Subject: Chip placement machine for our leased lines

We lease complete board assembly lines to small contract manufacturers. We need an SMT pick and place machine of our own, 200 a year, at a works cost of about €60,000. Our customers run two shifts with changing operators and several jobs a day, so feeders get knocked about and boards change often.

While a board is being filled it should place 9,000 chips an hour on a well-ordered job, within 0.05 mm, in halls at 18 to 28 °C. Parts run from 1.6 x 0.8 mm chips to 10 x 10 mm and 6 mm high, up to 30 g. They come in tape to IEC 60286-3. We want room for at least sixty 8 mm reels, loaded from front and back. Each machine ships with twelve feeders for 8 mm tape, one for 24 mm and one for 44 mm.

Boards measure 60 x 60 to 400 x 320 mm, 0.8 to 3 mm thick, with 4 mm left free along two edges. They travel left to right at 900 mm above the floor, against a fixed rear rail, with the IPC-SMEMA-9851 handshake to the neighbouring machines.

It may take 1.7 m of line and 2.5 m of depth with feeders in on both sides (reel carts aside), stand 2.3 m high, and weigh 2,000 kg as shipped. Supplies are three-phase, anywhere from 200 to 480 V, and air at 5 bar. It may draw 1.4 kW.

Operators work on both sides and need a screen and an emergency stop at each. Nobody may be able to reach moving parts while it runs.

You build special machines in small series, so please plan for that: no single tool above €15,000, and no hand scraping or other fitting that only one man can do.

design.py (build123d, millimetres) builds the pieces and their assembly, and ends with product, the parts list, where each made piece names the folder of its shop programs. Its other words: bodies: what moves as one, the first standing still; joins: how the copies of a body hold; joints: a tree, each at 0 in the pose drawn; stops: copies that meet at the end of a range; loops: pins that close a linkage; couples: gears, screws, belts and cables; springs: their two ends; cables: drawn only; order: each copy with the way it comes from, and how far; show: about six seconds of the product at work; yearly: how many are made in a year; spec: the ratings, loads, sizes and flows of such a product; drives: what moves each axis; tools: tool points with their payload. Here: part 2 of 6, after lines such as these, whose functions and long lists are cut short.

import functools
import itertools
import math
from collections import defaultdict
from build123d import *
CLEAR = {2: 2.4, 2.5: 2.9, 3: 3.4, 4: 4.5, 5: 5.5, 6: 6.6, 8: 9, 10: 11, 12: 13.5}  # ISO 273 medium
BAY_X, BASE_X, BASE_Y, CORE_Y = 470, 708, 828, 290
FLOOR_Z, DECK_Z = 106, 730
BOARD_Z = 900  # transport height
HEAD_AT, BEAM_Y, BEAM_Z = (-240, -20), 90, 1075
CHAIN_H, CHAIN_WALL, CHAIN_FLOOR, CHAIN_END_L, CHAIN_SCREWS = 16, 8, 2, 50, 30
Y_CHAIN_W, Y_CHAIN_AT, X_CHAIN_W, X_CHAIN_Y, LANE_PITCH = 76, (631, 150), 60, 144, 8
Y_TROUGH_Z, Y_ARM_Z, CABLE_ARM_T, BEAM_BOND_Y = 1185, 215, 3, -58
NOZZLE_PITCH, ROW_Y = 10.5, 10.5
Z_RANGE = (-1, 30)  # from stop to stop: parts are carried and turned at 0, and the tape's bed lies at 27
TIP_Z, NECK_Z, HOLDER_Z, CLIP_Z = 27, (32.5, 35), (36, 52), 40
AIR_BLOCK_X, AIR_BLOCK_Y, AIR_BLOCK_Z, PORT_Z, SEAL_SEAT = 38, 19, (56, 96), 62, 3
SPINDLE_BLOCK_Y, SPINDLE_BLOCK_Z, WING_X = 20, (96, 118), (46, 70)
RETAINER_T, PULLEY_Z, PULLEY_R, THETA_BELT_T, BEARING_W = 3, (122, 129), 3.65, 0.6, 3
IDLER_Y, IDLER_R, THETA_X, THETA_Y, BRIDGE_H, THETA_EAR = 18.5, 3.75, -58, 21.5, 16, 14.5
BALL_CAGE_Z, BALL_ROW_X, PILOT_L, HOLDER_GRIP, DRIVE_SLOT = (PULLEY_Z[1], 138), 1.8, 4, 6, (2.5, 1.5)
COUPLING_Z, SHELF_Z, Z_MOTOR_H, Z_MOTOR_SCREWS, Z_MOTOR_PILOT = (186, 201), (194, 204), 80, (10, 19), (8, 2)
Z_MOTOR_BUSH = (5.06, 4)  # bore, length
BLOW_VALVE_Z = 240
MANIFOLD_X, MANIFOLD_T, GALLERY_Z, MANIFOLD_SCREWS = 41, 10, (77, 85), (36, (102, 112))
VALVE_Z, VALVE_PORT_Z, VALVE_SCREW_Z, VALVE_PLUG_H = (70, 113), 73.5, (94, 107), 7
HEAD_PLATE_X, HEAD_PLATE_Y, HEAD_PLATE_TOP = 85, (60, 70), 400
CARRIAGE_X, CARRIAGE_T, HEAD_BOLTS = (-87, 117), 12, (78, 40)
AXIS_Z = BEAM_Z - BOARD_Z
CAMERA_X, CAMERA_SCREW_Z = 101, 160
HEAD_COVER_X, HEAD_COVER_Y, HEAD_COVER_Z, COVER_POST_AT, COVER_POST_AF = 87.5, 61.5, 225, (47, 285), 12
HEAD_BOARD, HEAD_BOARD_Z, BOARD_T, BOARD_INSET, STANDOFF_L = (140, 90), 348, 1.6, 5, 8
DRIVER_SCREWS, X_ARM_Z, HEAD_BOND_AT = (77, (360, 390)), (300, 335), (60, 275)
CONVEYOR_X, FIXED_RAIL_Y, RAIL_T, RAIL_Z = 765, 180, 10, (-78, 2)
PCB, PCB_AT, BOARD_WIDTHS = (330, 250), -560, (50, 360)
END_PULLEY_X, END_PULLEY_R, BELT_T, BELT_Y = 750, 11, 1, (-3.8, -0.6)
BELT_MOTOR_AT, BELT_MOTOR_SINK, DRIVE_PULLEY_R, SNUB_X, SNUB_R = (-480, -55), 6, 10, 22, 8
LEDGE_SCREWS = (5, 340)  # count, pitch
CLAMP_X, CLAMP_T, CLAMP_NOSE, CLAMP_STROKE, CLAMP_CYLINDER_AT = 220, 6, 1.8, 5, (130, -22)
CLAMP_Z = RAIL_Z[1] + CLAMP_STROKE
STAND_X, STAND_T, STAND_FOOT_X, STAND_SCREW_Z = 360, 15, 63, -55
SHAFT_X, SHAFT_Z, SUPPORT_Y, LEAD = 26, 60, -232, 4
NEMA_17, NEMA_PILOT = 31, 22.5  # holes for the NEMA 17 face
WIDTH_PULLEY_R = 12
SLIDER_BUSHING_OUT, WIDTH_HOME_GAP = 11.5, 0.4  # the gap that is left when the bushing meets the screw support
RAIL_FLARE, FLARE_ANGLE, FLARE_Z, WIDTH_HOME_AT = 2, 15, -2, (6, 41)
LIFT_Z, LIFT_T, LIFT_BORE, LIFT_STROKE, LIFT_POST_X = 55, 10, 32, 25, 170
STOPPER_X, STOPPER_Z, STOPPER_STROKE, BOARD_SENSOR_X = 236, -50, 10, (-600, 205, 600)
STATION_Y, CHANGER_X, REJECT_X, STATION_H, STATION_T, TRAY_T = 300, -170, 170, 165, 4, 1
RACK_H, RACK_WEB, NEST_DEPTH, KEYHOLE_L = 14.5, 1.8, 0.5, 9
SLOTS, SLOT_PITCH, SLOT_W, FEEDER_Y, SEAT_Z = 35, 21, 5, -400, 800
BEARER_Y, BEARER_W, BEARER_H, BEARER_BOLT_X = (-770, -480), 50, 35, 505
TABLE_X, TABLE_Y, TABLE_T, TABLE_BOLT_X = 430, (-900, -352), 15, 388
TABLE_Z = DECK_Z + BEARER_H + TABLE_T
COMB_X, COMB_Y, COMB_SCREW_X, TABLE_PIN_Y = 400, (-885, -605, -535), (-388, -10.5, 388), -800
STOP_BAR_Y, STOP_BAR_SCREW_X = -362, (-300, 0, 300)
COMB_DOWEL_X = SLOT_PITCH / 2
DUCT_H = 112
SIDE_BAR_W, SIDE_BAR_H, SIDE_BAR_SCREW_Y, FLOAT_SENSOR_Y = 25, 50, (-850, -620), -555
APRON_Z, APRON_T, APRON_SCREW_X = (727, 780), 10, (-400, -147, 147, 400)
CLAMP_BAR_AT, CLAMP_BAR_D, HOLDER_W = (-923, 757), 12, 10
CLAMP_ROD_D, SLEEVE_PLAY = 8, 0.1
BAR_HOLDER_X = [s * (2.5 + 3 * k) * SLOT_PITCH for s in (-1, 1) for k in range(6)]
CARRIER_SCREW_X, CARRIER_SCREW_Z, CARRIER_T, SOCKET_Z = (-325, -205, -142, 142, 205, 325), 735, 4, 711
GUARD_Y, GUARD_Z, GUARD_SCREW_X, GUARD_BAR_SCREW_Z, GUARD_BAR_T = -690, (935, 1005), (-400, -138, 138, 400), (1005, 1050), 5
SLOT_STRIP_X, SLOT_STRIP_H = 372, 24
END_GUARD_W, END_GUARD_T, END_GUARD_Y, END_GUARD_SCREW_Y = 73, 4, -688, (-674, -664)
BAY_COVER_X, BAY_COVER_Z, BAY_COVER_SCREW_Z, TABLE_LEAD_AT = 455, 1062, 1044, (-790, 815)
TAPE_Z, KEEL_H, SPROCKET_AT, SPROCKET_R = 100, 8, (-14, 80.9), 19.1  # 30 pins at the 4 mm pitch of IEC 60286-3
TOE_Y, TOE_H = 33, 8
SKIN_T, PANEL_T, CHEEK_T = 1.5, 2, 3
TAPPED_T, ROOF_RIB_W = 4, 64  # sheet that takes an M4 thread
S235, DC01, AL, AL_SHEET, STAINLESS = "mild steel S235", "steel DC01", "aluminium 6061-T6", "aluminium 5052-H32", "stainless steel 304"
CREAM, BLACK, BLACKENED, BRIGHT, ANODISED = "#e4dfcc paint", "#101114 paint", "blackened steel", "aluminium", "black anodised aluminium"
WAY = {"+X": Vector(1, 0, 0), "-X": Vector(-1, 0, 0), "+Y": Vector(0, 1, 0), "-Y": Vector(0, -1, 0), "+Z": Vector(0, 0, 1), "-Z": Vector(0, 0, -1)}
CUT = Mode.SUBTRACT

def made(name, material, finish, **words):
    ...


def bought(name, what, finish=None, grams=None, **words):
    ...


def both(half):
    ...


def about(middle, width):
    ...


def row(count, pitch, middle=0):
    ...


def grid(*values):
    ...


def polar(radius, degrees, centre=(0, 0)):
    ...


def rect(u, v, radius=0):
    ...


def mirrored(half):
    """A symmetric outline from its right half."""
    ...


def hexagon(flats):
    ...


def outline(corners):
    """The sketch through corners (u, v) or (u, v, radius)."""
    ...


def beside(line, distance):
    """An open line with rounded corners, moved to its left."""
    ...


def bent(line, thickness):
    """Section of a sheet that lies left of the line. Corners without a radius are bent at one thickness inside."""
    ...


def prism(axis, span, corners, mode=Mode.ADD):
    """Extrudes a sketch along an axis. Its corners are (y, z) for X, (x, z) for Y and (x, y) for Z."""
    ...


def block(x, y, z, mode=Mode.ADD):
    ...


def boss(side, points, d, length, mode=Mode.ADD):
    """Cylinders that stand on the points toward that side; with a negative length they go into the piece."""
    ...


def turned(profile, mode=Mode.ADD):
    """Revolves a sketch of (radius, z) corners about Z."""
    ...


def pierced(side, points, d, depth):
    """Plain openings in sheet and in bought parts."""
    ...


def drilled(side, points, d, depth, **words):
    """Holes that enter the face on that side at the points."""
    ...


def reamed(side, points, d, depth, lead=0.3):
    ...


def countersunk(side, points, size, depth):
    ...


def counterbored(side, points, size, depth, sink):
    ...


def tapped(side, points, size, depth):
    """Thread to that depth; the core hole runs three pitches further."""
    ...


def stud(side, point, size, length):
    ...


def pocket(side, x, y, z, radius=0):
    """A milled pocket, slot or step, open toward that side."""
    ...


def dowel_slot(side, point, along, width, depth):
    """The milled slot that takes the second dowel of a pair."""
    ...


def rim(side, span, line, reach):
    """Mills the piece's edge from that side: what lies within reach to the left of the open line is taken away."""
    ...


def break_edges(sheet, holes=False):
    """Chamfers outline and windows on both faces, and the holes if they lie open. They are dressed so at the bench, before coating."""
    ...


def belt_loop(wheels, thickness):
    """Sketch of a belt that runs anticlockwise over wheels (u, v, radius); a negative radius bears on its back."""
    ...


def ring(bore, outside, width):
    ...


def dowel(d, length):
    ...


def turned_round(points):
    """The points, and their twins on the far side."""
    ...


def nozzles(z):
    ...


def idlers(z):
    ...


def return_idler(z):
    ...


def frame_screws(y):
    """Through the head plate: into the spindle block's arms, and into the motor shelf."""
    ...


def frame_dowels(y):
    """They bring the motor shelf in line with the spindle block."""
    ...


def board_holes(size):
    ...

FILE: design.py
@made("Head plate", AL, BRIGHT)
def make_head_plate():
    front, rear = HEAD_PLATE_Y
    with BuildPart() as plate:
        prism("Y", HEAD_PLATE_Y, rect(both(HEAD_PLATE_X), (SPINDLE_BLOCK_Z[0], HEAD_PLATE_TOP), 6))
        pocket("-Y", both(45), HEAD_PLATE_Y, (128, 184), 8)
        pocket("-Y", both(36), HEAD_PLATE_Y, (266, 296), 8)  # way for the leads and hoses
        counterbored("+Y", sum(frame_screws(rear), []), 4, rear - front, 4.5)
        drilled("-Y", grid(both(HEAD_BOLTS[0]), front, about(AXIS_Z, 2 * HEAD_BOLTS[1])), CLEAR[5], rear - front)
        for hole, slot in (grid(both(HEAD_BOLTS[0]), rear, AXIS_Z), *frame_dowels(rear)):
            reamed("+Y", [hole], 4.02, rear - front)
            dowel_slot("+Y", slot, "+X", 4.04, rear - front)
        counterbored("+Y", grid(both(12), rear, BLOW_VALVE_Z), 3, rear - front, 4)
        drilled("-Y", grid(both(DRIVER_SCREWS[0]), front, DRIVER_SCREWS[1]) + grid(both(COVER_POST_AT[0]), front, COVER_POST_AT[1]), CLEAR[4], rear - front)
        tapped("-Y", [(x, front, HEAD_BOARD_Z + z) for x, z in board_holes(HEAD_BOARD)], 3, rear - front)
        tapped("+Y", grid(both(20), rear, X_ARM_Z[0] + 10) + [(HEAD_BOND_AT[0], rear, HEAD_BOND_AT[1])], 4, rear - front)
    return plate.part


@bought("Head dowel", "ISO2338 4x16")
def make_head_dowel():
    return dowel(4, 16)


@made("Spindle block", AL, BRIGHT)
def make_spindle_block():
    (low, top), (inner, outer), half, rear = SPINDLE_BLOCK_Z, WING_X, SPINDLE_BLOCK_Y, HEAD_PLATE_Y[0]
    with BuildPart() as body:
        prism("Z", SPINDLE_BLOCK_Z, mirrored([(inner, -half, 4.5), (inner, -41), (outer, -41, 3), (outer, rear), (inner, rear), (inner, half, 4.5)]))
        reamed("+Z", nozzles(top), 8.99, top - low, 0.2)  # each bearing is pressed by its outer ring, from its own side, up to the spacer
        drilled("-Z", nozzles(low), 8.8, 1, cone=9.4)  # lead-in
        tapped("+Z", grid(both(NOZZLE_PITCH), 0, top) + turned_round(grid(THETA_X, about(-THETA_Y, 2 * THETA_EAR), top)), 3, 8)
        tapped("-Z", grid(both(2 * NOZZLE_PITCH), 0, low), 4, 11)
        reamed("-Z", grid(both(33), 0, low), 3.98, top - low)
        tapped("+Y", frame_screws(rear)[0], 4, 12)
        reamed("+Y", frame_dowels(rear)[0], 3.98, 11)
        for side, y in (("-Y", -half), ("+Y", half)):
            tapped(side, grid(both(MANIFOLD_SCREWS[0]), y, MANIFOLD_SCREWS[1]), 3, 7)
    return body.part


@made("Air block", AL, ANODISED)
def make_air_block():
    low, top = AIR_BLOCK_Z
    with BuildPart() as body:
        prism("Z", AIR_BLOCK_Z, rect(both(AIR_BLOCK_X), both(AIR_BLOCK_Y), 2))
        drilled("+Z", nozzles(top), 5, top - low)  # a vacuum chamber round each shaft, with a seal's seat at each end
        for side, z in (("+Z", top), ("-Z", low)):
            reamed(side, nozzles(z), 6, SEAL_SEAT, 0.4)
            pierced(side, nozzles(z), 5.8, SEAL_SEAT + 0.55)  # the drill runs ahead of the reamer
        drilled("+Z", grid(both(2 * NOZZLE_PITCH), 0, top), CLEAR[4], top - low)
        reamed("+Z", [(-33, 0, top)], 4.02, 10)
        dowel_slot("+Z", (33, 0, top), "+X", 4.04, 8)
        for side, y in (("-Y", -AIR_BLOCK_Y), ("+Y", AIR_BLOCK_Y)):
            tapped(side, grid(row(6, NOZZLE_PITCH), y, PORT_Z), 3, 5)
        for side, x in (("-X", -AIR_BLOCK_X), ("+X", AIR_BLOCK_X)):
            tapped(side, grid(x, both(4), low + 5), 3, 7)
    return body.part


@made("Bearing retainer", STAINLESS, "stainless steel")
def make_bearing_retainer():
    with BuildPart() as plate:
        prism("Z", (0, RETAINER_T), rect(both(40), both(THETA_Y + 5.5), 2))
        pierced("+Z", nozzles(RETAINER_T), 7.2, RETAINER_T)
        countersunk("+Z", grid(both(NOZZLE_PITCH), 0, RETAINER_T), 3, RETAINER_T)
        tapped("+Z", turned_round(idlers(RETAINER_T) + return_idler(RETAINER_T)), 2.5, RETAINER_T)
    return plate.part


@made("Motor bridge", AL, BRIGHT)
def make_motor_bridge():
    with BuildPart() as bridge:
        prism("Z", (0, BRIDGE_H), rect(both(11), both(19), 2))
        pocket("-Z", both(11), both(9), (0, 12))
        reamed("+Z", [(0, 0, BRIDGE_H)], 14, BRIDGE_H - 12)
        drilled("+Z", grid(0, both(THETA_EAR), BRIDGE_H), 4.5, BRIDGE_H)  # wide, to tension the belt
    return bridge.part


def z_motor_screws(z):
    return grid(row(6, NOZZLE_PITCH), [s * (ROW_Y + d) for d in Z_MOTOR_SCREWS for s in both(1)], z)


@made("Motor shelf", AL, BRIGHT)
def make_motor_shelf():
    low, top = SHELF_Z
    with BuildPart() as shelf:
        prism("Z", SHELF_Z, rect(both(40), (-36, HEAD_PLATE_Y[0]), 2))
        reamed("+Z", nozzles(top), Z_MOTOR_PILOT[0], top - low)
        drilled("+Z", z_motor_screws(top), CLEAR[3], top - low)
        tapped("+Y", frame_screws(HEAD_PLATE_Y[0])[1], 4, 12)
        reamed("+Y", frame_dowels(HEAD_PLATE_Y[0])[1], 3.98, 11)
    return shelf.part


@made("Valve manifold", AL, BRIGHT)
def make_valve_manifold():
    half = MANIFOLD_X
    with BuildPart() as manifold:
        prism("Y", (-MANIFOLD_T, 0), rect(both(half), (VALVE_Z[0] + 1, SPINDLE_BLOCK_Z[1] - 1), 1))
        for side, x in (("-X", -half), ("+X", half)):  # one gallery for vacuum, one for blowing off
            drilled(side, grid(x, -MANIFOLD_T / 2, GALLERY_Z), 4.2, half + 1)
            tapped(side, grid(x, -MANIFOLD_T / 2, GALLERY_Z), 5, 8)
        drilled("-Y", grid(row(6, NOZZLE_PITCH), -MANIFOLD_T, GALLERY_Z), 2, MANIFOLD_T / 2)
        tapped("-Y", grid(row(6, NOZZLE_PITCH), -MANIFOLD_T, VALVE_SCREW_Z), 2, 5.5)
        drilled("-Y", grid(both(MANIFOLD_SCREWS[0]), -MANIFOLD_T, MANIFOLD_SCREWS[1]), CLEAR[3], MANIFOLD_T)
    return manifold.part


VALVE = "10 mm vacuum and blow-off solenoid valve 24 V 0.6 W, with lamp and vacuum sensor"


@bought("Nozzle valve", VALVE, "#17151a plastic", 16)
def make_nozzle_valve():
    low, top = VALVE_Z
    with BuildPart() as valve:
        prism("X", both(5), [(0, low), (-13, low), (-13, low + 7), (-19, low + 7), (-19, low + 20), (-16, low + 20), (-16, top, 1), (0, top)])
        boss("-Y", [(0, -13, VALVE_PORT_Z)], 6, 3)
        boss("-Y", [(0, -16, VALVE_PORT_Z)], 2.8, 4)
        pierced("+Y", grid(0, 0, VALVE_SCREW_Z), 2.3, 16)
        pierced("+Y", grid(0, 0, GALLERY_Z), 2, 5)
    return valve.part


@bought("Valve lamp", VALVE, "#ff2418 plastic", 0.03)
def make_valve_lamp():
    with BuildPart() as lamp:
        turned([(0, 0), (1.8, 0), (1.8, 2, 1.5), (0, 2)])
    return lamp.part


@bought("Valve plug", VALVE, "#e3dfc0 plastic", 0.8)
def make_valve_plug():
    with BuildPart() as plug:
        prism("Z", (0, VALVE_PLUG_H), rect(both(4.6), (-15, -1), 0.5))
        block(both(1), (-15, -11), (2, VALVE_PLUG_H), CUT)  # its key
    return plug.part


@bought("Blow valve", "fast 3/2 solenoid valve 24 V 0.6 W, its outlet vented when off", "#17151a plastic", 35)
def make_blow_valve():  # feeds the blow-off galleries, so that a nozzle sucks, is vented, or gets a puff
    with BuildPart() as valve:
        prism("Y", (-20, 0), rect(both(16), both(15), 2))
        tapped("+Y", grid(both(12), 0, 0), 3, 8)
    return valve.part


def barb(size, flats, nipple):
    with BuildPart() as fitting:
        prism("Z", (0, 2.5), hexagon(flats))
        boss("+Z", [(0, 0, 2.5)], nipple, 4.5)
        stud("-Z", (0, 0, 0), size, size + 1)
        pierced("+Z", [(0, 0, 7)], size / 2, size + 8)
    return fitting.part


@bought("Spindle barb", "barb fitting M3 for 4 mm tube", "nickel", 0.7, material="brass")
def make_spindle_barb():
    return barb(3, 5.5, 2.8)


@bought("Manifold barb", "barb fitting M5 for 6 mm tube", "nickel", 1.6, material="brass")
def make_manifold_barb():
    return barb(5, 7, 4.4)


SPLINE = "rotary ball spline, hollow 3 mm shaft with two grooves and a plain ground end, nut with a 5 mm quill"


@bought("Spline nut", SPLINE, "steel", 5)
def make_spline_nut():
    low, (cage, top) = SPINDLE_BLOCK_Z[0] + 0.3, BALL_CAGE_Z
    with BuildPart() as sleeve:
        turned([(1.52, low), (2.3, low), (2.49, low + 0.3), (2.49, cage), (3.5, cage), (3.5, top), (1.52, top)])
        boss("+Z", grid(both(BALL_ROW_X), 0, cage), 0.96, top - cage)  # the two rows of balls
    return sleeve.part


@bought("Spline shaft", SPLINE, "steel", 7)
def make_spline_shaft():
    low, top = HOLDER_Z[1] - HOLDER_GRIP, COUPLING_Z[0] + PILOT_L
    with BuildPart() as shaft:
        boss("+Z", [(0, 0, low)], 3, top - low)
        pierced("+Z", grid(both(BALL_ROW_X), 0, top), 1, top - BALL_CAGE_Z[0] - Z_RANGE[0] + 0.5)  # at full stroke the grooves end 2 mm above the upper seal
        stud("+Z", (0, 0, top), 2.5, 4.5)
        pierced("-Z", [(0, 0, low)], 1.5, 46)
        pierced("-Y", [(0, -2, AIR_BLOCK_Z[1] - 5.5)], 1.2, 4)  # stays inside the chamber over the whole stroke
    return shaft.part


@bought("Pulley spacer", "bearing spacer 5 x 6.2 x 4", "steel", 0.3, material="steel")
def make_pulley_spacer():
    return ring(5.04, 6.2, PULLEY_Z[0] - SPINDLE_BLOCK_Z[1])


@bought("Bearing spacer", "bearing spacer 7.8 x 8.9 x 16", "steel", 1.8, material="steel")
def make_bearing_spacer():
    return ring(7.8, 8.9, SPINDLE_BLOCK_Z[1] - SPINDLE_BLOCK_Z[0] - 2 * BEARING_W)


SPINDLE_BEARING = "ball bearing MR95ZZ, 5 x 9 x 3"


@bought("Spindle bearing inner ring", SPINDLE_BEARING, "steel", 0.2)
def make_spindle_bearing_inner_ring():
    return ring(5, 6.5, 3)


@bought("Spindle bearing outer ring", SPINDLE_BEARING, "steel", 0.4)
def make_spindle_bearing_outer_ring():
    return ring(6.55, 9, 3)


@bought("Shaft seal", "PTFE rotary and rod lip seal 3 x 6 x 2.5, 0.1 N drag", "#6a4a2a plastic", 0.1, material="PTFE")
def make_shaft_seal():
    return ring(2.96, 6.08, 2.5)


@bought("Spindle pulley", "timing pulley 1.5 mm pitch, 16 teeth, 5 mm bore", BRIGHT, 0.4, material="aluminium")
def make_spindle_pulley():
    width = PULLEY_Z[1] - PULLEY_Z[0]
    with BuildPart() as pulley:
        turned(rect((2.52, PULLEY_R), (0, width)))
        pierced("+Z", [(*polar(PULLEY_R, 22.5 * k + 5), width - 1) for k in range(16)], 0.8, width - 2)
    return pulley.part


def flanged_idler(radius, teeth=0):  # its roller turns on the stud, but is drawn in one with it
    with BuildPart() as idler:
        turned([(0, 0), (2, 0), (2, 1.5), (4.2, 1.5), (4.2, 2), (radius, 2), (radius, 7), (4.2, 7), (4.2, 7.5), (2, 7.5), (2, 8), (0, 8)])
        if teeth:
            pierced("+Z", [(*polar(radius, 360 / teeth * k + 5), 7) for k in range(teeth)], 0.8, 5)
        prism("Z", (6, 8), hexagon(2), CUT)
        stud("-Z", (0, 0, 0), 2.5, 2.8)
    return idler.part


@bought("Belt idler", "flanged plain idler 7.5 mm on ball bearings, M2.5 stud", "steel", 2)
def make_belt_idler():
    return flanged_idler(IDLER_R)


@bought("Return idler", "flanged idler 1.5 mm pitch, 16 teeth, on ball bearings, M2.5 stud", "steel", 2)
def make_return_idler():
    return flanged_idler(PULLEY_R, 16)


@bought("Rotation belt", "toothed belt 1.5 mm pitch, 4 mm wide", "black rubber", 2, material="rubber")
def make_rotation_belt():
    """It wraps ten teeth of every spindle's pulley, but eight of the one by the return idler, and returns outside the idlers."""
    snake = [w for (x, y, _), px in zip(idlers(0), row(6, NOZZLE_PITCH)) for w in ((x, y, -IDLER_R), (px, -ROW_Y, PULLEY_R))]
    wheels = [(THETA_X, -THETA_Y, PULLEY_R), *return_idler(PULLEY_R), *snake[::-1]]
    with BuildPart() as belt:
        prism("Z", about(sum(PULLEY_Z) / 2, 4), belt_loop(wheels, THETA_BELT_T))  # its teeth are left off
    return belt.part


THETA_MOTOR = "AC servo motor 20 mm, 24 V 10 W, 0.032 N m, 0.095 N m peak, with encoder"


@bought("Rotation motor", THETA_MOTOR, "black paint", 94)
def make_rotation_motor():
    with BuildPart() as motor:
        prism("Z", (0, 3), rect(both(10), both(18.5), 4))
        prism("Z", (3, 40), rect(both(10), both(10), 2.5))
        boss("+Z", [(0, 0, 40)], 19, 13)
        boss("-Z", [(0, 0, 0)], 13.96, 2)
        pierced("-Z", [(0, 0, -2)], 5.06, 32)
        pierced("-Z", grid(0, both(THETA_EAR), 0), CLEAR[3], 3)
    return motor.part


@bought("Rotation motor shaft", THETA_MOTOR, "steel", 6)
def make_rotation_motor_shaft():
    with BuildPart() as shaft:
        boss("+Z", [(0, 0, -12)], 5, 41)
    return shaft.part


Z_MOTOR = "tubular linear motor 10 mm wide, 24 V, 4 N, 12 N peak, 0.4 mm air gap, with Hall encoder and a polymer rod bush at the top"


@bought("Z motor", Z_MOTOR, "#3a3c42 paint", 75)
def make_z_motor():
    under_bush = Z_MOTOR_H - Z_MOTOR_BUSH[1]
    with BuildPart() as motor:
        prism("Z", (0, Z_MOTOR_H), rect(both(5), (-23.5, 6.5), 1))
        with Locations(*grid(0, -23.5, row(6, 8, 45))):
            Box(10, 8, 3, mode=CUT)
        boss("-Z", [(0, 0, 0)], Z_MOTOR_PILOT[0] - 0.03, Z_MOTOR_PILOT[1])
        pierced("+Z", [(0, 0, Z_MOTOR_H)], *Z_MOTOR_BUSH)  # steadies the rod's free end while the head moves
        pierced("+Z", [(0, 0, under_bush)], 5.8, under_bush + Z_MOTOR_PILOT[1])  # the rod doesn't touch the coils
        tapped("-Z", grid(0, [-d for d in Z_MOTOR_SCREWS], 0), 3, 8)
    return motor.part


@bought("Z motor rod", Z_MOTOR, "stainless steel", 17)
def make_z_motor_rod():
    collar = SHELF_Z[1] + Z_MOTOR_H + Z_RANGE[1]
    with BuildPart() as rod:
        turned([(0, COUPLING_Z[1]), (2.5, COUPLING_Z[1]), (2.5, collar), (4, collar), (4, collar + 3), (0, collar + 3)])
        stud("-Z", (0, 0, COUPLING_Z[1]), 2.5, 5)
    return rod.part


@made("Rod coupling", "aluminium 7075-T6", BRIGHT)
def make_rod_coupling():
    length = COUPLING_Z[1] - COUPLING_Z[0]
    with BuildPart() as coupling:
        turned([(0, 0), (3.6, 0), (3.6, length - 0.3), (3.3, length), (0, length)])
        tapped("+Z", [(0, 0, length)], 2.5, length - PILOT_L)
        reamed("-Z", [(0, 0, 0)], 3.01, PILOT_L)  # centres it on the shaft
        pierced("-Z", [(0, 0, 0)], 2.8, PILOT_L + 0.55)  # the drill runs ahead of the reamer
    return coupling.part


RETURN_SPRING = {"wire": 0.35, "outer": 4.5, "active_coils": 35, "free_length": 68, "fitted_length": COUPLING_Z[0] - BALL_CAGE_Z[1], "ends": "closed"}


@made("Return spring", STAINLESS, "stainless steel")
def make_return_spring():
    return ring(RETURN_SPRING["outer"] - 2 * RETURN_SPRING["wire"], RETURN_SPRING["outer"], RETURN_SPRING["fitted_length"])


@made("Nozzle holder", "stainless steel 303", "stainless steel")
def make_nozzle_holder():
    length = HOLDER_Z[1] - HOLDER_Z[0]
    with BuildPart() as holder:
        turned([(0, 0), (4.3, 0), (4.3, 2.5), (3.25, 2.5), (3.25, 10), (2.6, 11), (2.6, length - 0.3), (2.3, length), (0, length)])
        reamed("+Z", [(0, 0, length)], 2.98, length - 9)  # pressed onto the shaft
        reamed("-Z", [(0, 0, 0)], 4, 9)
        pierced("-Z", [(0, 0, 0)], 3.8, 9.55)  # the drill runs ahead of the reamer
        drilled("+X", [(3.25, 0, CLIP_Z - HOLDER_Z[0])], 1.5, 6.5)
        pocket("-Z", both(DRIVE_SLOT[0] / 2), both(4.3), (0, DRIVE_SLOT[1]))  # turns the nozzle by its key
    return holder.part


def nozzle_body(tip):
    """Over the tip: reflector flange, the neck that the rack takes, collar, drive key, and the shank with two dimples of 30 degree flanks for the clip."""
    seat, (low, high), key = HOLDER_Z[0], NECK_Z, DRIVE_SLOT[0] / 2 - 0.01
    with BuildPart() as nozzle:
        turned([*tip, (4.5, low - 1), (4.5, low), (1.8, low), (1.8, high), (3, high), (3, seat), (1.99, seat), (1.99, seat + 6.5), (1.5, seat + 8), (0.8, seat + 8), (0.8, low)])
        for s in both(1):
            prism("Y", (s * 1, s * 2.7), mirrored([(key, seat), (key, seat + 0.9), (key - 0.4, seat + 1.3)]))
            with Locations(Plane((s * 2.07, 0, CLIP_Z), z_dir=(-s, 0, 0))):
                Cone(0.5 / math.tan(math.radians(30)), 0, 0.5, align=(Align.CENTER, Align.CENTER, Align.MIN), mode=CUT)
    return nozzle.part


@bought("Nozzle", "vacuum nozzle with ceramic tip and 9 mm reflector flange", "#55565a plastic", 0.8)
def make_nozzle():
    return nozzle_body([(0.25, NECK_Z[0] - 1), (0.25, TIP_Z), (0.5, TIP_Z), (0.9, NECK_Z[0] - 1)])


@bought("Pad nozzle", "vacuum nozzle with 6 mm pad, for parts to 30 g", "#55565a plastic", 1.1)
def make_pad_nozzle():
    return nozzle_body([(0.8, TIP_Z + 1.5), (3, TIP_Z), (3.6, TIP_Z), (2, NECK_Z[0] - 1)])


@bought("Nozzle clip", "spring clip 6.5 mm of 0.12 strip with two ball detents, 2 N on, 2.5 N off", "stainless steel", 0.1, material="spring steel", flexible=True)
def make_nozzle_clip():  # drawn free: each detent is pressed 0.25 outward in its dimple, with 0.7 N
    with BuildPart() as clip:
        turned(rect((3.25, 3.37), both(1.5)))
        block(both(1.8), (0, 4), both(2), CUT)
        for side, s in (("+X", 1), ("-X", -1)):
            with Locations(Plane((s * 1.43, 0, 0), z_dir=WAY[side])):
                add(Solid.revolve(Plane.XZ * outline([(0, 0), (0.7, 0, 0.65), (0.7, 1.85), (0, 1.85)]), 360, Axis.Z))
    return clip.part


@bought("Thickness sensor", "through-beam line sensor 24 V for chip thickness, one of a pair", "#17181c paint", 70)
def make_thickness_sensor():
    with BuildPart() as sensor:
        prism("X", (0, 15), rect(both(20), (20, 66), 2))
        pierced("-X", grid(0, both(4), AIR_BLOCK_Z[0] + 5), CLEAR[3], 15)
        for y in both(ROW_Y):
            block((0, 0.5), about(y, 3), about(TIP_Z - 1, 8), CUT)
        boss("-Y", grid(3.5, -20, (25, 36)), 5, 1.5)
    return sensor.part


@bought("Board camera", "camera 29 mm with lens and red LED lamp box, 24 V 5 W", "#17181c paint", 320)
def make_board_camera():
    with BuildPart() as camera:
        prism("Z", about(CAMERA_SCREW_Z, 36), rect(both(14.5), both(14.5), 2))
        turned([(0, 75), (16, 75), (16, 96), (11, 96), (11, 145), (0, 145)])
        prism("Z", (45, 75), rect(both(22), both(22), 2))
        pierced("-Z", [(0, 0, 45)], 34, 12)
        block(both(9), (-22, -21), (48, 51), CUT)  # the lamp shows through this window
        tapped("+Y", grid(both(10), 14.5, CAMERA_SCREW_Z), 3, 8)
    return camera.part


@bought("Head servo driver", "14-axis servo driver 24 V, 1 A, 3 A peak for each axis", "#8d9096 paint", 520)
def make_head_servo_driver():
    x, heights = DRIVER_SCREWS
    with BuildPart() as driver:
        block(both(x + 6), (0, 70), about(sum(heights) / 2, 44))
        with Locations(*grid(row(12, 12), 40, sum(heights) / 2 + 22)):
            Box(6, 60, 14, mode=CUT)
        tapped("-Y", grid(both(x), 0, heights), 4, 9)
    return driver.part


def bare_board(size):
    with BuildPart() as board:
        prism("Z", (0, BOARD_T), rect(both(size[0] / 2), both(size[1] / 2)))
        pierced("-Z", [(x, y, 0) for x, y in board_holes(size)], 3.2, BOARD_T)
    return board.part


@made("Head board", "FR4", "#1c6b35 plastic")
def make_head_board():
    return bare_board(HEAD_BOARD)


@bought("Board standoff", "hexagon standoff M3 x 8, male and female", "brass", 2, material="brass")
def make_board_standoff():
    with BuildPart() as standoff:
        prism("Z", (0, STANDOFF_L), hexagon(5.5))
        stud("-Z", (0, 0, 0), 3, 6)
        tapped("+Z", [(0, 0, STANDOFF_L)], 3, 5.2)
    return standoff.part


@made("X cable arm", AL_SHEET, BRIGHT)
def make_x_cable_arm():
    with BuildPart() as arm:
        prism("X", both(30), bent([(134, X_ARM_Z[1]), (0, X_ARM_Z[1]), (0, X_ARM_Z[0])], CABLE_ARM_T))
        pierced("-Y", grid(both(20), 0, X_ARM_Z[0] + 10), CLEAR[4], CABLE_ARM_T)
        pierced("+Z", grid(0, about(X_CHAIN_Y - HEAD_AT[1] - HEAD_PLATE_Y[1], CHAIN_SCREWS), X_ARM_Z[1]), CLEAR[4], CABLE_ARM_T)
    return arm.part


def head_cover_line():
    return [(205, 404), (55, 450, 200), (-HEAD_COVER_Y, 418, 18), (-HEAD_COVER_Y, HEAD_COVER_Z)]


@made("Head cover", AL_SHEET, "#1d1b1e paint")
def make_head_cover():
    with BuildPart() as cover:
        prism("X", both(HEAD_COVER_X), bent(head_cover_line(), SKIN_T))
        pierced("-Y", grid(both(COVER_POST_AT[0]), -HEAD_COVER_Y, COVER_POST_AT[1]), 5, SKIN_T)
    return cover.part


@made("Head cover cheek", AL_SHEET, "#1d1b1e paint")
def make_head_cover_cheek():
    with BuildPart() as cheek:
        prism("X", both(SKIN_T / 2), [*beside(head_cover_line(), SKIN_T), (-30, HEAD_COVER_Z, 3), (-30, 310, 5), (HEAD_PLATE_Y[1], 310, 3), (HEAD_PLATE_Y[1], 365, 5), (204, 385, 3)])
        prism("X", both(SKIN_T / 2), rect((10, 40), (325, 385), 5), CUT)
    return cheek.part


@made("Head cover post", AL, BRIGHT)
def make_head_cover_post():
    length = HEAD_PLATE_Y[0] + HEAD_COVER_Y - SKIN_T
    with BuildPart() as post:
        prism("Z", (0, length), hexagon(COVER_POST_AF))
        tapped("+Z", [(0, 0, length)], 4, 11)
        tapped("-Z", [(0, 0, 0)], 4, 11)
    return post.part


# ======================================================================== Conveyor and stations

def nema_holes(x, y, z):
    return grid(about(x, NEMA_17), y, about(z, NEMA_17))


def snubbers():
    return [(x, -2 * (END_PULLEY_R + BELT_T) - SNUB_R) for x in about(BELT_MOTOR_AT[0], 2 * SNUB_X)]


def rail_screws(y):
    return grid([x + d for x in both(STAND_X) for d in both(18)], y, STAND_SCREW_Z)


def clamp_screws(y):
    return grid([x + d for x in both(CLAMP_CYLINDER_AT[0]) for d in both(7)], y, CLAMP_CYLINDER_AT[1])


def conveyor_rail(rail):
    x, z = BELT_MOTOR_AT
    prism("X", both(CONVEYOR_X), rect((0, RAIL_T), RAIL_Z))
    break_edges(rail.part)
    run = RAIL_FLARE / math.tan(math.radians(FLARE_ANGLE))
    for s in both(1):  # leads a board in that arrives up to 2 mm aside
        rim("+Z", (FLARE_Z, RAIL_Z[1]), [(s * (CONVEYOR_X + run), 2 * RAIL_FLARE), (s * (CONVEYOR_X - 2 * run), -RAIL_FLARE)][::s], 3)
    tapped("-Y", grid(row(*LEDGE_SCREWS, 20), 0, -8) + clamp_screws(0), 3, RAIL_T)
    tapped("-Y", grid(both(END_PULLEY_X), 0, -END_PULLEY_R - BELT_T) + [(u, 0, v) for u, v in snubbers()], 5, RAIL_T)
    drilled("-Y", [(x, 0, z)], NEMA_PILOT, RAIL_T)
    counterbored("-Y", nema_holes(x, 0, z), 3, RAIL_T, BELT_MOTOR_SINK)
    counterbored("-Y", rail_screws(0), 5, RAIL_T, 5.5)


@made("Fixed rail", AL, BRIGHT)
def make_fixed_rail():
    with BuildPart() as rail:
        conveyor_rail(rail)
        tapped("-Y", grid([x + d for x in (STOPPER_X, *BOARD_SENSOR_X) for d in both(7)], 0, STOPPER_Z), 3, RAIL_T)
    return rail.part


@made("Moving rail", AL, BRIGHT)
def make_moving_rail():
    with BuildPart() as rail:
        conveyor_rail(rail)
    return rail.part


@made("Board clamp", AL, BRIGHT)
def make_board_clamp():
    """Its nose presses the 3 mm edge of a board 0.3 to 4 thick onto the belt and its ledge."""
    top = CLAMP_T - CLAMP_NOSE
    with BuildPart() as clamp:
        prism("X", both(CLAMP_X), rect((-3, 27), (-CLAMP_NOSE, top)))
        pocket("-Z", both(CLAMP_X + 8), (-0.5, 30), (-CLAMP_NOSE, 0), 6)
        countersunk("+Z", grid(both(CLAMP_CYLINDER_AT[0]), RAIL_T + 10, top), 3, top)
    return clamp.part


@made("Belt ledge", STAINLESS, "stainless steel")
def make_belt_ledge():
    with BuildPart() as ledge:
        prism("X", both(END_PULLEY_X - END_PULLEY_R - 3), rect((-4, 0), (-BELT_T - 14, -BELT_T)))
        countersunk("-Y", grid(row(*LEDGE_SCREWS, 20), -4, -8), 3, 4)
    return ledge.part


@bought("Conveyor belt", "endless antistatic urethane flat belt 3.2 x 1", "#1f7a55 rubber", 14, material="rubber")
def make_conveyor_belt():
    (left, right), z = snubbers(), -END_PULLEY_R - BELT_T
    with BuildPart() as belt:
        prism("Y", BELT_Y, belt_loop([(-END_PULLEY_X, z, END_PULLEY_R), (*left, -SNUB_R), (*BELT_MOTOR_AT, DRIVE_PULLEY_R), (*right, -SNUB_R), (END_PULLEY_X, z, END_PULLEY_R)], BELT_T))
    return belt.part


END_PULLEY = "crowned idler pulley 22 mm, 3.7 wide, on ball bearings, M5 stud"


@bought("End pulley", END_PULLEY, BRIGHT, 4)
def make_end_pulley():
    with BuildPart() as pulley:
        turned([(4.03, 0.3), (END_PULLEY_R - 0.1, 0.3), (END_PULLEY_R, 1.7), (END_PULLEY_R, 2.7), (END_PULLEY_R - 0.1, 4), (4.03, 4)])  # a flange would catch parts under the board
    return pulley.part


@bought("End pulley stud", END_PULLEY, "steel", 5)
def make_end_pulley_stud():
    with BuildPart() as pin:
        turned([(0, 0), (5.5, 0), (5.5, 0.25), (4, 0.25), (4, 4.05), (5.5, 4.05), (5.5, 6), (0, 6)])
        stud("-Z", (0, 0, 0), 5, 9)
    return pin.part

@bought("Snub roller", "cam follower 16 mm, M5 stud", "steel", 9)
def make_snub_roller():  # its roller turns on the stud, but is drawn in one with it
    with BuildPart() as roller:
        turned([(0, 0), (4, 0), (4, 0.4), (SNUB_R, 0.4), (SNUB_R, 5), (4, 5), (4, 7), (0, 7)])
        stud("-Z", (0, 0, 0), 5, 9)
    return roller.part


@made("Drive pulley", AL, BRIGHT)
def make_drive_pulley():
    with BuildPart() as pulley:
        turned([(0, 0), (DRIVE_PULLEY_R + 0.8, 0), (DRIVE_PULLEY_R + 0.8, 8), (DRIVE_PULLEY_R, 8), (DRIVE_PULLEY_R, 12), (0, 12)])
        reamed("+Z", [(0, 0, 12)], 5, 12)
        tapped("+X", [(DRIVE_PULLEY_R + 0.8, 0, 4)], 4, 9.4)
    return pulley.part


BELT_MOTOR = "NEMA 17 stepper motor 24 V 1.7 A, 0.45 N m, with encoder"
WIDTH_MOTOR = "NEMA 17 stepper motor 24 V 1.7 A, 0.45 N m, with encoder and lead screw Tr10x4 with nut"
WIDTH_SCREW = "lead screw Tr10x4 with machined ends and flanged nut"


def stepper():
    """Its face is z = 0; the body lies below."""
    with BuildPart() as motor:
        prism("Z", (-40, 0), rect(both(21), both(21), 4))
        boss("-Z", [(0, 0, -40)], 36, 10)
        boss("+Z", [(0, 0, 0)], 21.96, 2)
        pierced("+Z", [(0, 0, 2)], 5.06, 32)
        tapped("+Z", grid(both(NEMA_17 / 2), both(NEMA_17 / 2), 0), 3, 6)
    return motor.part


@bought("Belt motor", BELT_MOTOR, "black paint", 380)
def make_belt_motor():
    return stepper()


@bought("Belt motor shaft", BELT_MOTOR, "steel", 8)
def make_belt_motor_shaft():
    with BuildPart() as shaft:
        boss("+Z", [(0, 0, -29)], 4.99, 53)
        block((2, 3), both(3), (8, 24), CUT)
    return shaft.part


@bought("Width motor", WIDTH_MOTOR, "black paint", 330)
def make_width_motor():
    return stepper()


def lead_screw(start):
    shoulder = FIXED_RAIL_Y + RAIL_T - SUPPORT_Y + 4
    with BuildPart() as screw:
        turned([*start, (5, 11), (5, shoulder), (3.99, shoulder), (3.99, shoulder + 28), (0, shoulder + 28)])
    return screw.part


def lead_nut():
    with BuildPart() as part:
        prism("Z", (-5, 0), rect(both(12), both(22), 8))
        boss("+Z", [(0, 0, 0)], 21.9, STAND_T)
        pierced("-Z", [(0, 0, -5)], 10.1, STAND_T + 5)
        pierced("-Z", grid(0, both(16.5), -5), CLEAR[4], 5)
    return part.part


@bought("Motor lead screw", WIDTH_MOTOR, "steel", 310)
def make_motor_lead_screw():
    return lead_screw([(0, -29), (2.5, -29), (2.5, 11)])


@bought("Motor lead nut", WIDTH_MOTOR, "bronze", 70)
def make_motor_lead_nut():
    return lead_nut()


@bought("Lead screw", WIDTH_SCREW, "steel", 250)
def make_lead_screw():
    return lead_screw([(0, 2), (3.99, 2), (3.99, 11)])


@bought("Lead nut", WIDTH_SCREW, "bronze", 70)
def make_lead_nut():
    return lead_nut()


@bought("Screw bearing inner ring", "BEARING 608")
def make_screw_bearing_inner_ring():
    return ring(8, 12.5, 7)


@bought("Screw bearing outer ring", "BEARING 608")
def make_screw_bearing_outer_ring():
    return ring(12.6, 22, 7)


@bought("Width pulley", "timing pulley 3M, 26 teeth, 8 mm bore, with M4 set screw hole", BRIGHT, 16, material="aluminium")
def make_width_pulley():
    r = WIDTH_PULLEY_R
    with BuildPart() as pulley:
        turned([(4, 0), (r + 2, 0), (r + 2, 1), (r, 1), (r, 8), (r + 2, 8), (r + 2, 9), (9, 9), (9, 16), (4, 16)])
        pierced("+Z", [(*polar(r, 360 / 26 * k + 5), 8) for k in range(26)], 1.6, 7)
        tapped("-Y", [(0, -9, 12.5)], 4, 5.6)
    return pulley.part


@bought("Width belt", "toothed belt 3M, 6 mm wide", "black rubber", 22, material="rubber")
def make_width_belt():
    with BuildPart() as belt:
        prism("Y", (1.5, 7.5), belt_loop([(x - SHAFT_X, SHAFT_Z, WIDTH_PULLEY_R) for x in both(STAND_X)], 1.3))  # its teeth are left off
    return belt.part


STAND_FOOT = [(70, 0), (70, 20), (52, 20, 5.5)]
STAND_TOP = [(52, 80, 6), (30, 102, 6), (30, 135, 3)]


def stand_plate(half, shaft_d):
    prism("Y", (0, STAND_T), mirrored(half))
    reamed("-Y", [(-SHAFT_X, 0, SHAFT_Z)], 21.98, STAND_T, 0.5)
    reamed("-Y", [(SHAFT_X, 0, SHAFT_Z)], shaft_d, STAND_T, 0.5)


@made("Rail stand", AL, BRIGHT)
def make_rail_stand():
    with BuildPart() as stand:
        stand_plate(STAND_FOOT + STAND_TOP, 16.02)
        drilled("-Z", grid(both(STAND_FOOT_X), STAND_T / 2, 0), CLEAR[6], 20)
        tapped("-Y", grid(both(18), 0, BOARD_Z - DECK_Z + STAND_SCREW_Z), 5, STAND_T)
        tapped("-Y", [(0, 0, SHAFT_Z)], 6, STAND_T)
    return stand.part


@bought("Width stop", "hexagon standoff M6 x 70, male and plain", "zinc steel", 48, material="steel")
def make_width_stop():  # ends the slider's travel at the narrowest board
    with BuildPart() as stop:
        prism("Z", (0, 70), hexagon(10))
        stud("-Z", (0, 0, 0), 6, 10)
    return stop.part


@made("Screw support", AL, BRIGHT)
def make_screw_support():
    with BuildPart() as support:
        stand_plate(STAND_FOOT + [(52, 82, 3)], 16.02)
        drilled("-Z", grid(both(STAND_FOOT_X), STAND_T / 2, 0), CLEAR[6], 20)
        drilled("-Y", nema_holes(-SHAFT_X, 0, SHAFT_Z), CLEAR[3], STAND_T)
        tapped("+Z", [(SHAFT_X, STAND_T / 2, 82)], 5, 14.6)
        tapped("+Y", [(WIDTH_HOME_AT[0], STAND_T, WIDTH_HOME_AT[1])], 5, STAND_T)
    return support.part


@bought("Width home sensor", "inductive proximity sensor M5, 24 V, 1 mm range on all metals (factor 1)", "nickel", 6)
def make_width_home_sensor():  # sees the slider at the widest setting, away from board and pins
    with BuildPart() as sensor:
        prism("Z", (0, 3), hexagon(7))
        boss("+Z", [(0, 0, 0)], 5, SLIDER_BUSHING_OUT - WIDTH_HOME_GAP)
        stud("-Z", (0, 0, 0), 5, STAND_T)
    return sensor.part


@made("Rail slider", AL, BRIGHT)
def make_rail_slider():
    with BuildPart() as slider:
        stand_plate([(52, 35, 6)] + STAND_TOP, 28.03)
        tapped("-Y", grid(-SHAFT_X, 0, about(SHAFT_Z, 33)), 4, STAND_T)
        tapped("-Y", grid(both(18), 0, BOARD_Z - DECK_Z + STAND_SCREW_Z), 5, STAND_T)
    return slider.part


@bought("Width shaft", "hardened and ground linear shaft 16 h6 x 437", "chrome", 715, material="steel")
def make_width_shaft():
    return dowel(16, FIXED_RAIL_Y + RAIL_T + STAND_T - SUPPORT_Y)


@bought("Slider bushing", "linear ball bushing LM16UU", "steel", 70)
def make_slider_bushing():
    return ring(16.04, 28, 37)


@bought("Lift bushing", "linear ball bushing LM12UU", "steel", 40)
def make_lift_bushing():
    return ring(12.04, 21, 30)


@bought("Lift post", "hardened and ground linear shaft 12 h6 x 115, one end tapped M6", "chrome", 98, material="steel")
def make_lift_post():
    with BuildPart() as post:
        turned([(0, 0), (6, 0), (6, -114), (5, -115), (0, -115)])
        tapped("+Z", [(0, 0, 0)], 6, 14)
    return post.part


@made("Lift table", S235, "nickel")
def make_lift_table():
    with BuildPart() as table:
        prism("Z", (0, LIFT_T), rect(both(190), both(170), 8))
        countersunk("+Z", grid(row(3, LIFT_POST_X), 0, LIFT_T), 6, LIFT_T)
    return table.part


LIFT_CYLINDER = "compact air cylinder, spring return, 32 mm bore, 25 mm stroke, 5 bar, with reed switch"
STOPPER_CYLINDER = "stopper air cylinder, spring return, 10 mm bore, 10 mm stroke, 5 bar, with reed switch"
CLAMP_CYLINDER = "pulling air cylinder with guided rod, spring return, 10 mm bore, 5 mm stroke, 5 bar"


@bought("Lift cylinder", LIFT_CYLINDER, BRIGHT, 210)
def make_lift_cylinder():
    with BuildPart() as cylinder:
        prism("Z", (0, 48), rect(both(22.5), both(22.5), 5))
        turned([(0, 5), (LIFT_BORE / 2, 5), (LIFT_BORE / 2, 13 + LIFT_STROKE), (8.03, 13 + LIFT_STROKE), (8.03, 48), (0, 48)], CUT)
        counterbored("+Z", grid(both(17), both(17), 48), 4, 48, 6)
    return cylinder.part


@bought("Lift piston", LIFT_CYLINDER, "chrome", 90)
def make_lift_piston():
    r = LIFT_BORE / 2 - 0.05
    with BuildPart() as piston:
        turned([(0, 5), (r, 5), (r, 13), (8, 13), (8, LIFT_Z), (0, LIFT_Z)])
        tapped("+Z", [(0, 0, LIFT_Z)], 6, 14)
    return piston.part


@bought("Support pin", "board support pin on a pot magnet", "stainless steel", 40, material="magnet")
def make_support_pin():
    height = BOARD_Z - DECK_Z - LIFT_Z - LIFT_T - LIFT_STROKE
    with BuildPart() as pin:
        turned([(0, 0), (10, 0), (10, 12), (3, 16), (3, height - 8), (1, height), (0, height)])
    return pin.part


def small_cylinder(stroke):
    """Its two screws lie at z = 0."""
    with BuildPart() as cylinder:
        prism("Z", (-24, 20), rect(both(11), both(10), 2))
        turned([(0, -20), (5, -20), (5, stroke - 15), (3.03, stroke - 15), (3.03, 20), (0, 20)], CUT)
        pierced("+Y", grid(both(7), 10, 0), CLEAR[3], 20)
    return cylinder.part


@bought("Stopper cylinder", STOPPER_CYLINDER, BRIGHT, 35)
def make_stopper_cylinder():
    return small_cylinder(STOPPER_STROKE)


@bought("Clamp cylinder", CLAMP_CYLINDER, BRIGHT, 35)
def make_clamp_cylinder():
    return small_cylinder(CLAMP_STROKE)


@bought("Clamp piston", CLAMP_CYLINDER, "chrome", 11)
def make_clamp_piston():
    low, top = CLAMP_STROKE - 20, CLAMP_Z - CLAMP_CYLINDER_AT[1]
    with BuildPart() as piston:
        turned([(0, low), (4.97, low), (4.97, low + 5), (3, low + 5), (3, top), (0, top)])
        tapped("+Z", [(0, 0, top)], 3, 7)
    return piston.part


@bought("Stopper piston", STOPPER_CYLINDER, "chrome", 15)
def make_stopper_piston():
    with BuildPart() as piston:
        turned([(0, -20), (4.97, -20), (4.97, -15), (3, -15), (3, 45), (0, 45)])
    return piston.part


@bought("Board sensor", "reflective photoelectric sensor 24 V", "black plastic", 12)
def make_board_sensor():
    with BuildPart() as sensor:
        prism("Y", (-14, 0), rect(both(11), (-56, -30), 2))
        boss("+Z", [(0, -9, -30)], 6, 1)
        pierced("+Y", grid(both(7), 0, STOPPER_Z), CLEAR[3], 14)
    return sensor.part


@bought("Work board", "circuit board being populated, 330 x 250", "#1c7a3c plastic", 250, prop=True)
def make_work_board():
    with BuildPart() as board:
        prism("Z", (0, BOARD_T), rect(both(PCB[0] / 2), both(PCB[1] / 2), 3))
        with Locations(*grid(row(4, 80), both(85), BOARD_T + 0.6)):
            Box(12, 12, 1.2)
    return board.part


@bought("Part camera", "upward line camera with LED dome lamp, 24 V 20 W", "#17181c paint", 2600)
def make_part_camera():
    with BuildPart() as camera:
        prism("Z", (0, 8), rect(both(56), both(40), 4))
        prism("Z", (8, 110), rect(both(32), both(32), 4))
        prism("Z", (110, 165), rect(both(40), both(40), 4))
        turned([(0, 135), (16, 135), (35, 165), (0, 165)], CUT)
        pierced("-Z", grid(both(48), both(28), 0), CLEAR[6], 8)
    return camera.part


@made("Station stand", S235, BLACK)
def make_station_stand():
    with BuildPart() as stand:
        prism("X", both(60), bent([(-28, STATION_H), (28, STATION_H), (28, 0), (-28, 0)][::-1], STATION_T))
        pierced("-Z", grid(both(45), -10, 0), CLEAR[6], STATION_T)
        tapped("+Z", grid(both(45), -2, STATION_H), 4, STATION_T)
    return stand.part


def nozzle_nests(z, along=0):
    return grid(row(3, 22, along - KEYHOLE_L / 2), row(3, 12), z)


@made("Nozzle rack", AL, ANODISED)
def make_nozzle_rack():
    """The head lowers a nozzle's flange through a keyhole, slides its neck to the nest, and lifts off it."""
    under = RACK_H - RACK_WEB
    with BuildPart() as rack:
        prism("Z", (0, RACK_H), rect(both(55), both(23), 3))
        pocket("-Z", both(36), both(19), (0, under), 6)
        drilled("+Z", nozzle_nests(RACK_H, KEYHOLE_L), 10, RACK_WEB)
        drilled("+Z", nozzle_nests(RACK_H), 6.2, NEST_DEPTH, flat=True)
        for x, y, _ in nozzle_nests(0):
            pocket("+Z", (x - 2.2, x + KEYHOLE_L), about(y, 4.4), (under - 0.5, RACK_H), 2)
        counterbored("+Z", grid(both(45), -2, RACK_H), 4, RACK_H, 7)
    return rack.part


@made("Reject box", STAINLESS, "stainless steel")
def make_reject_box():
    with BuildPart() as tray:
        prism("X", both(55), bent([(-27, 18), (-27, 0), (27, 0), (27, 18)], TRAY_T))
        prism("Y", both(24), bent([(-58, 18), (-58, 0), (58, 0), (58, 18)], TRAY_T))
        pierced("-Z", grid(both(45), -2, 0), CLEAR[4], TRAY_T)
    return tray.part


# ======================================================================== Feeder tables

@made("Table bearer", S235, BLACK)
def make_table_bearer():
    with BuildPart() as bearer:
        prism("X", both(BEARER_BOLT_X + 20), rect(both(BEARER_W / 2), (0, BEARER_H)))
        drilled("+Z", grid(both(BEARER_BOLT_X), 0, BEARER_H), CLEAR[12], BEARER_H)
        tapped("+Z", grid(both(TABLE_BOLT_X), 0, BEARER_H), 8, 18)
    return bearer.part


@made("Table plate", S235, BLACKENED)
def make_table_plate():
    with BuildPart() as plate:
        prism("Z", (-TABLE_T, 0), rect(both(TABLE_X), TABLE_Y, 2))
        prism("Z", (-TABLE_T, 0), rect(both(370), (STOP_BAR_Y - 30, STOP_BAR_Y - 10), 8), CUT)  # the empty tape falls through here
        countersunk("+Z", grid(both(TABLE_BOLT_X), BEARER_Y, 0), 8, TABLE_T)
        tapped("+Z", grid(COMB_SCREW_X, COMB_Y, 0) + grid(STOP_BAR_SCREW_X, STOP_BAR_Y, 0) + grid(both(TABLE_X - SIDE_BAR_W / 2), SIDE_BAR_SCREW_Y, 0), 6, TABLE_T)
        reamed("+Z", grid(row(SLOTS, SLOT_PITCH), TABLE_PIN_Y, 0), 3.98, TABLE_T)
        reamed("+Z", grid(COMB_DOWEL_X, COMB_Y, 0), 5.98, TABLE_T)
        tapped("-Y", grid(APRON_SCREW_X, TABLE_Y[0], -TABLE_T / 2), 5, 12)
        tapped("+Y", grid(both(200), TABLE_Y[1], -TABLE_T / 2), 4, 9)
    return plate.part


@bought("Feeder pin", "ISO2338 4x40")
def make_feeder_pin():
    return dowel(4, 40)


@bought("Comb dowel", "ISO2338 6x30")
def make_comb_dowel():
    return dowel(6, 30)


@made("Slot comb", S235, BLACKENED)
def make_slot_comb():
    height = SEAT_Z - TABLE_Z
    with BuildPart() as comb:
        prism("X", both(COMB_X), rect(both(15), (-height, 0)))
        break_edges(comb.part)
        for x in row(SLOTS, SLOT_PITCH):
            pocket("+Z", about(x, SLOT_W), both(15), (-KEEL_H - 2, 0))
        counterbored("+Z", grid(COMB_SCREW_X, 0, 0), 6, height, 7)
        reamed("+Z", [(COMB_DOWEL_X, 0, 0)], 6.01, height)  # reamed in the slots' set-up, so that the three combs line up
    return comb.part


@made("Nose bar", AL, "#7a6446 paint")
def make_nose_bar():
    with BuildPart() as bar:
        prism("X", both(385), rect(both(10), (0, 50)))
        counterbored("+Z", grid(STOP_BAR_SCREW_X, 0, 50), 6, 50, 12)
        pocket("-Y", both(385), (-10, -4.5), (SEAT_Z - TABLE_Z - 1, SEAT_Z - TABLE_Z + TOE_H + 0.5))  # holds the feeders' toes down
    return bar.part


@made("Table side bar", S235, BLACKENED)
def make_table_side_bar():
    with BuildPart() as bar:
        prism("Y", (TABLE_Y[0], -530), rect(both(SIDE_BAR_W / 2), (0, SIDE_BAR_H)))
        break_edges(bar.part)
        counterbored("+Z", grid(0, SIDE_BAR_SCREW_Y, SIDE_BAR_H), 6, SIDE_BAR_H, 12)
        tapped("+Z", grid(0, about(FLOAT_SENSOR_Y, 32) + about(TABLE_Y[0] + 18, 14) + END_GUARD_SCREW_Y, SIDE_BAR_H), 4, 9)
    return bar.part


@made("Table apron", S235, BLACKENED)
def make_table_apron():
    with BuildPart() as apron:
        prism("Y", (-APRON_T, 0), rect(both(TABLE_X - 5), APRON_Z, 2))
        counterbored("-Y", grid(APRON_SCREW_X, -APRON_T, TABLE_Z - TABLE_T / 2), 5, APRON_T, 5)
        drilled("-Y", grid(BAR_HOLDER_X, -APRON_T, CLAMP_BAR_AT[1]), CLEAR[4], APRON_T)
        tapped("-Y", grid(CARRIER_SCREW_X, -APRON_T, CARRIER_SCREW_Z), 5, APRON_T)
        break_edges(apron.part)
    return apron.part


@made("Bar holder", AL, BRIGHT)
def make_bar_holder():
    back = TABLE_Y[0] - APRON_T - CLAMP_BAR_AT[0]
    with BuildPart() as holder:
        prism("X", both(HOLDER_W / 2), [(back, -11), (back, 11), (4, 11), (0, 8.5), (-8.5, 8.5, 7), (-8.5, -8.5, 7), (0, -8.5), (4, -11)])
        reamed("+X", [(HOLDER_W / 2, 0, 0)], CLAMP_ROD_D + 0.03, HOLDER_W)
        tapped("+Y", [(0, back, 0)], 4, 7.6)
    return holder.part


@made("Clamp bar", STAINLESS, "stainless steel")
def make_clamp_bar():
    half = BAR_HOLDER_X[-1] + HOLDER_W / 2
    with BuildPart() as bar:
        boss("+X", [(-half, 0, 0)], CLAMP_ROD_D, 2 * half)
        tapped("+X", [(half, 0, 0)], 4, 11)
        tapped("-X", [(-half, 0, 0)], 4, 11)
    return bar.part


def bar_sleeve(room):
    half, bore, r = (room - SLEEVE_PLAY) / 2, (CLAMP_ROD_D + SLEEVE_PLAY) / 2, CLAMP_BAR_D / 2
    with BuildPart() as sleeve:
        turned([(bore, -half), (r - 0.4, -half), (r, 0.4 - half), (r, half - 0.4), (r - 0.4, half), (bore, half)])
    return sleeve.part


@bought("Long bar sleeve", "stainless spacer sleeve 8.1 x 12 x 20.9", "stainless steel", 10, material="stainless steel")
def make_long_bar_sleeve():
    return bar_sleeve(SLOT_PITCH)


@bought("Short bar sleeve", "stainless spacer sleeve 8.1 x 12 x 15.9", "stainless steel", 7.6, material="stainless steel")
def make_short_bar_sleeve():
    return bar_sleeve(SLOT_PITCH - HOLDER_W / 2)


@bought("Bar washer", "large washer ISO 7093 M4", "zinc steel", 0.8, material="steel")
def make_bar_washer():
    return ring(4.3, 12, 1)


def socket_screws(y):
    return grid([x + d for x in row(5, 7 * SLOT_PITCH) for d in both(52.5)], y, SOCKET_Z)


@made("Socket carrier", S235, "#3c3e42 paint")
def make_socket_carrier():
    with BuildPart() as carrier:
        prism("Y", (-CARRIER_T, 0), rect((-372, 402), (SOCKET_Z - 12, CARRIER_SCREW_Z + 8), 2))
        pierced("+Y", grid(CARRIER_SCREW_X, 0, CARRIER_SCREW_Z), 6, CARRIER_T)
        tapped("-Y", socket_screws(-CARRIER_T) + grid(about(386, 18), -CARRIER_T, SOCKET_Z + 8), 3, CARRIER_T)
        break_edges(carrier.part)
    return carrier.part


@bought("Feeder socket block", "block of seven keyed 6-pole sockets at 21 mm, 24 V 3 A", "#232428 plastic", 70)
def make_feeder_socket_block():
    with BuildPart() as sockets:
        block(both(3.5 * SLOT_PITCH - 0.1), (-14, 0), both(11))
        with Locations(*grid(row(7, SLOT_PITCH), -18, 0)):
            Box(15, 8, 20)
            Box(11, 16, 13, mode=CUT)
            Box(5, 4, 20, mode=CUT)  # for the plug's latches
        pierced("+Y", grid(both(52.5), 0, 0), CLEAR[3], 14)
    return sockets.part


@bought("Feeder plug", "keyed 6-pole latching plug, 24 V 3 A", "#232428 plastic", 3, material="PA6")
def make_feeder_plug():
    with BuildPart() as plug:
        block(both(5.4), (-30, -10), both(6.4))
        prism("X", both(2), [(-20, -7.1), (-16.5, -6.4), (-16.5, 6.4), (-20, 7.1)])
    return plug.part


@bought("Table junction box", "feeder bus junction box 24 V", "nickel", 60)
def make_table_junction_box():
    with BuildPart() as box:
        prism("Y", (-26, 0), rect(both(14), (-14, 18), 2))
        boss("-Y", [(0, -26, -5)], 12, 6)
        pierced("+Y", grid(both(9), 0, 8), CLEAR[3], 26)
    return box.part


@bought("Table connector", "hooded table connector 24 V 10 A, with mounting ear", "black plastic", 80)
def make_table_connector():
    with BuildPart() as plug:
        block((-8, 34), (4, 32), (0, 3))
        prism("X", (14, 36), [(8, 3), (-16, 3, 3), (-28, -30, 3), (8, -30)])
        boss("-Z", [(25, -16, -30)], 12, 8)
        pierced("-Z", grid(0, about(18, 14), 0), CLEAR[4], 3)
    return plug.part


@bought("Feeder float sensor", "through-beam photoelectric sensor 24 V on a stand, one of a pair", "#4a4c52 plastic", 60)
def make_feeder_float_sensor():
    with BuildPart() as sensor:
        prism("Z", (0, 3), rect(both(10), both(22), 3))
        prism("Z", (3, 84), rect(both(8), both(10), 2))
        pierced("-Z", grid(0, both(16), 0), CLEAR[4], 3)
        pierced("+X", [(8, 0, 77)], 5, 16)
    return sensor.part


@made("Waste tape chute", DC01, BLACK)
def make_waste_tape_chute():
    """Above the table it walls the empty tape off from the work; below, it leads it out into the bay."""
    with BuildPart() as chute:
        prism("X", both(380), bent([(0, DUCT_H), (0, -70), (-90, -190)], TRAY_T))
        pierced("-Y", grid(both(200), 0, -TABLE_T / 2), 5, TRAY_T)
        break_edges(chute.part)
    return chute.part


@made("Guard bar", S235, BLACK)
def make_guard_bar():
    half = BAY_X - PANEL_T
    with BuildPart() as bar:
        prism("Z", (GUARD_Z[1] - 20, 1066), bent([(half, -28), (half, GUARD_BAR_T), (-half, GUARD_BAR_T), (-half, -28)], GUARD_BAR_T))
        pierced("+X", grid(half, -18, GUARD_BAR_SCREW_Z), 5.5, 2 * half)
        tapped("-Y", grid(GUARD_SCREW_X, 0, (GUARD_Z[1] - 10, BAY_COVER_SCREW_Z)), 4, GUARD_BAR_T)
    return bar.part


@made("Feeder guard", "PC", "#55534f clear")
def make_feeder_guard():
    with BuildPart() as guard:
        prism("Y", (-5, 0), rect(both(420), GUARD_Z, 5))
        drilled("-Y", grid(GUARD_SCREW_X, -5, GUARD_Z[1] - 10) + slot_strip_screws(-5), 6, 5)
    return guard.part


def slot_strip_screws(y):
    return grid(GUARD_SCREW_X[1:3], y, GUARD_Z[0] + SLOT_STRIP_H / 2)


@made("Slot strip", S235, "#3c3e42 paint")
def make_slot_strip():
    """Stiffens the guard's lower edge, where the slots are numbered."""
    with BuildPart() as strip:
        prism("Y", (0, TAPPED_T), rect(both(SLOT_STRIP_X), (GUARD_Z[0], GUARD_Z[0] + SLOT_STRIP_H), 2))
        tapped("-Y", slot_strip_screws(0), 4, TAPPED_T)
    return strip.part


@made("End guard", S235, BLACK)
def make_end_guard():
    """Closes the opening beside an end slot, and stands astride the side bar that carries it."""
    half, top, low = END_GUARD_W / 2, GUARD_Z[1] - 22 - TABLE_Z - SIDE_BAR_H, 2 - SIDE_BAR_H
    with BuildPart() as guard:
        prism("X", both(SIDE_BAR_W / 2), bent([(0, top), (0, 0), (30, 0)], END_GUARD_T))
        prism("Y", (0, END_GUARD_T), mirrored([(14, 10), (14, low), (half, low, 3), (half, top, 3)]))
        pierced("+Z", grid(0, [y - END_GUARD_Y for y in END_GUARD_SCREW_Y], END_GUARD_T), CLEAR[4], END_GUARD_T)
    return guard.part


@made("Deck corner plate", DC01, BLACK)
def make_deck_corner_plate():
    """Closes the bay's rear corner under the table; its lip keeps a hand from coming over it."""
    with BuildPart() as plate:
        prism("Y", both(59), bent([(-98, BEARER_H - 2), (-98, 0), (10, 0)], PANEL_T))
        pierced("+Z", grid(0, both(30), PANEL_T), 5, PANEL_T)
    return plate.part
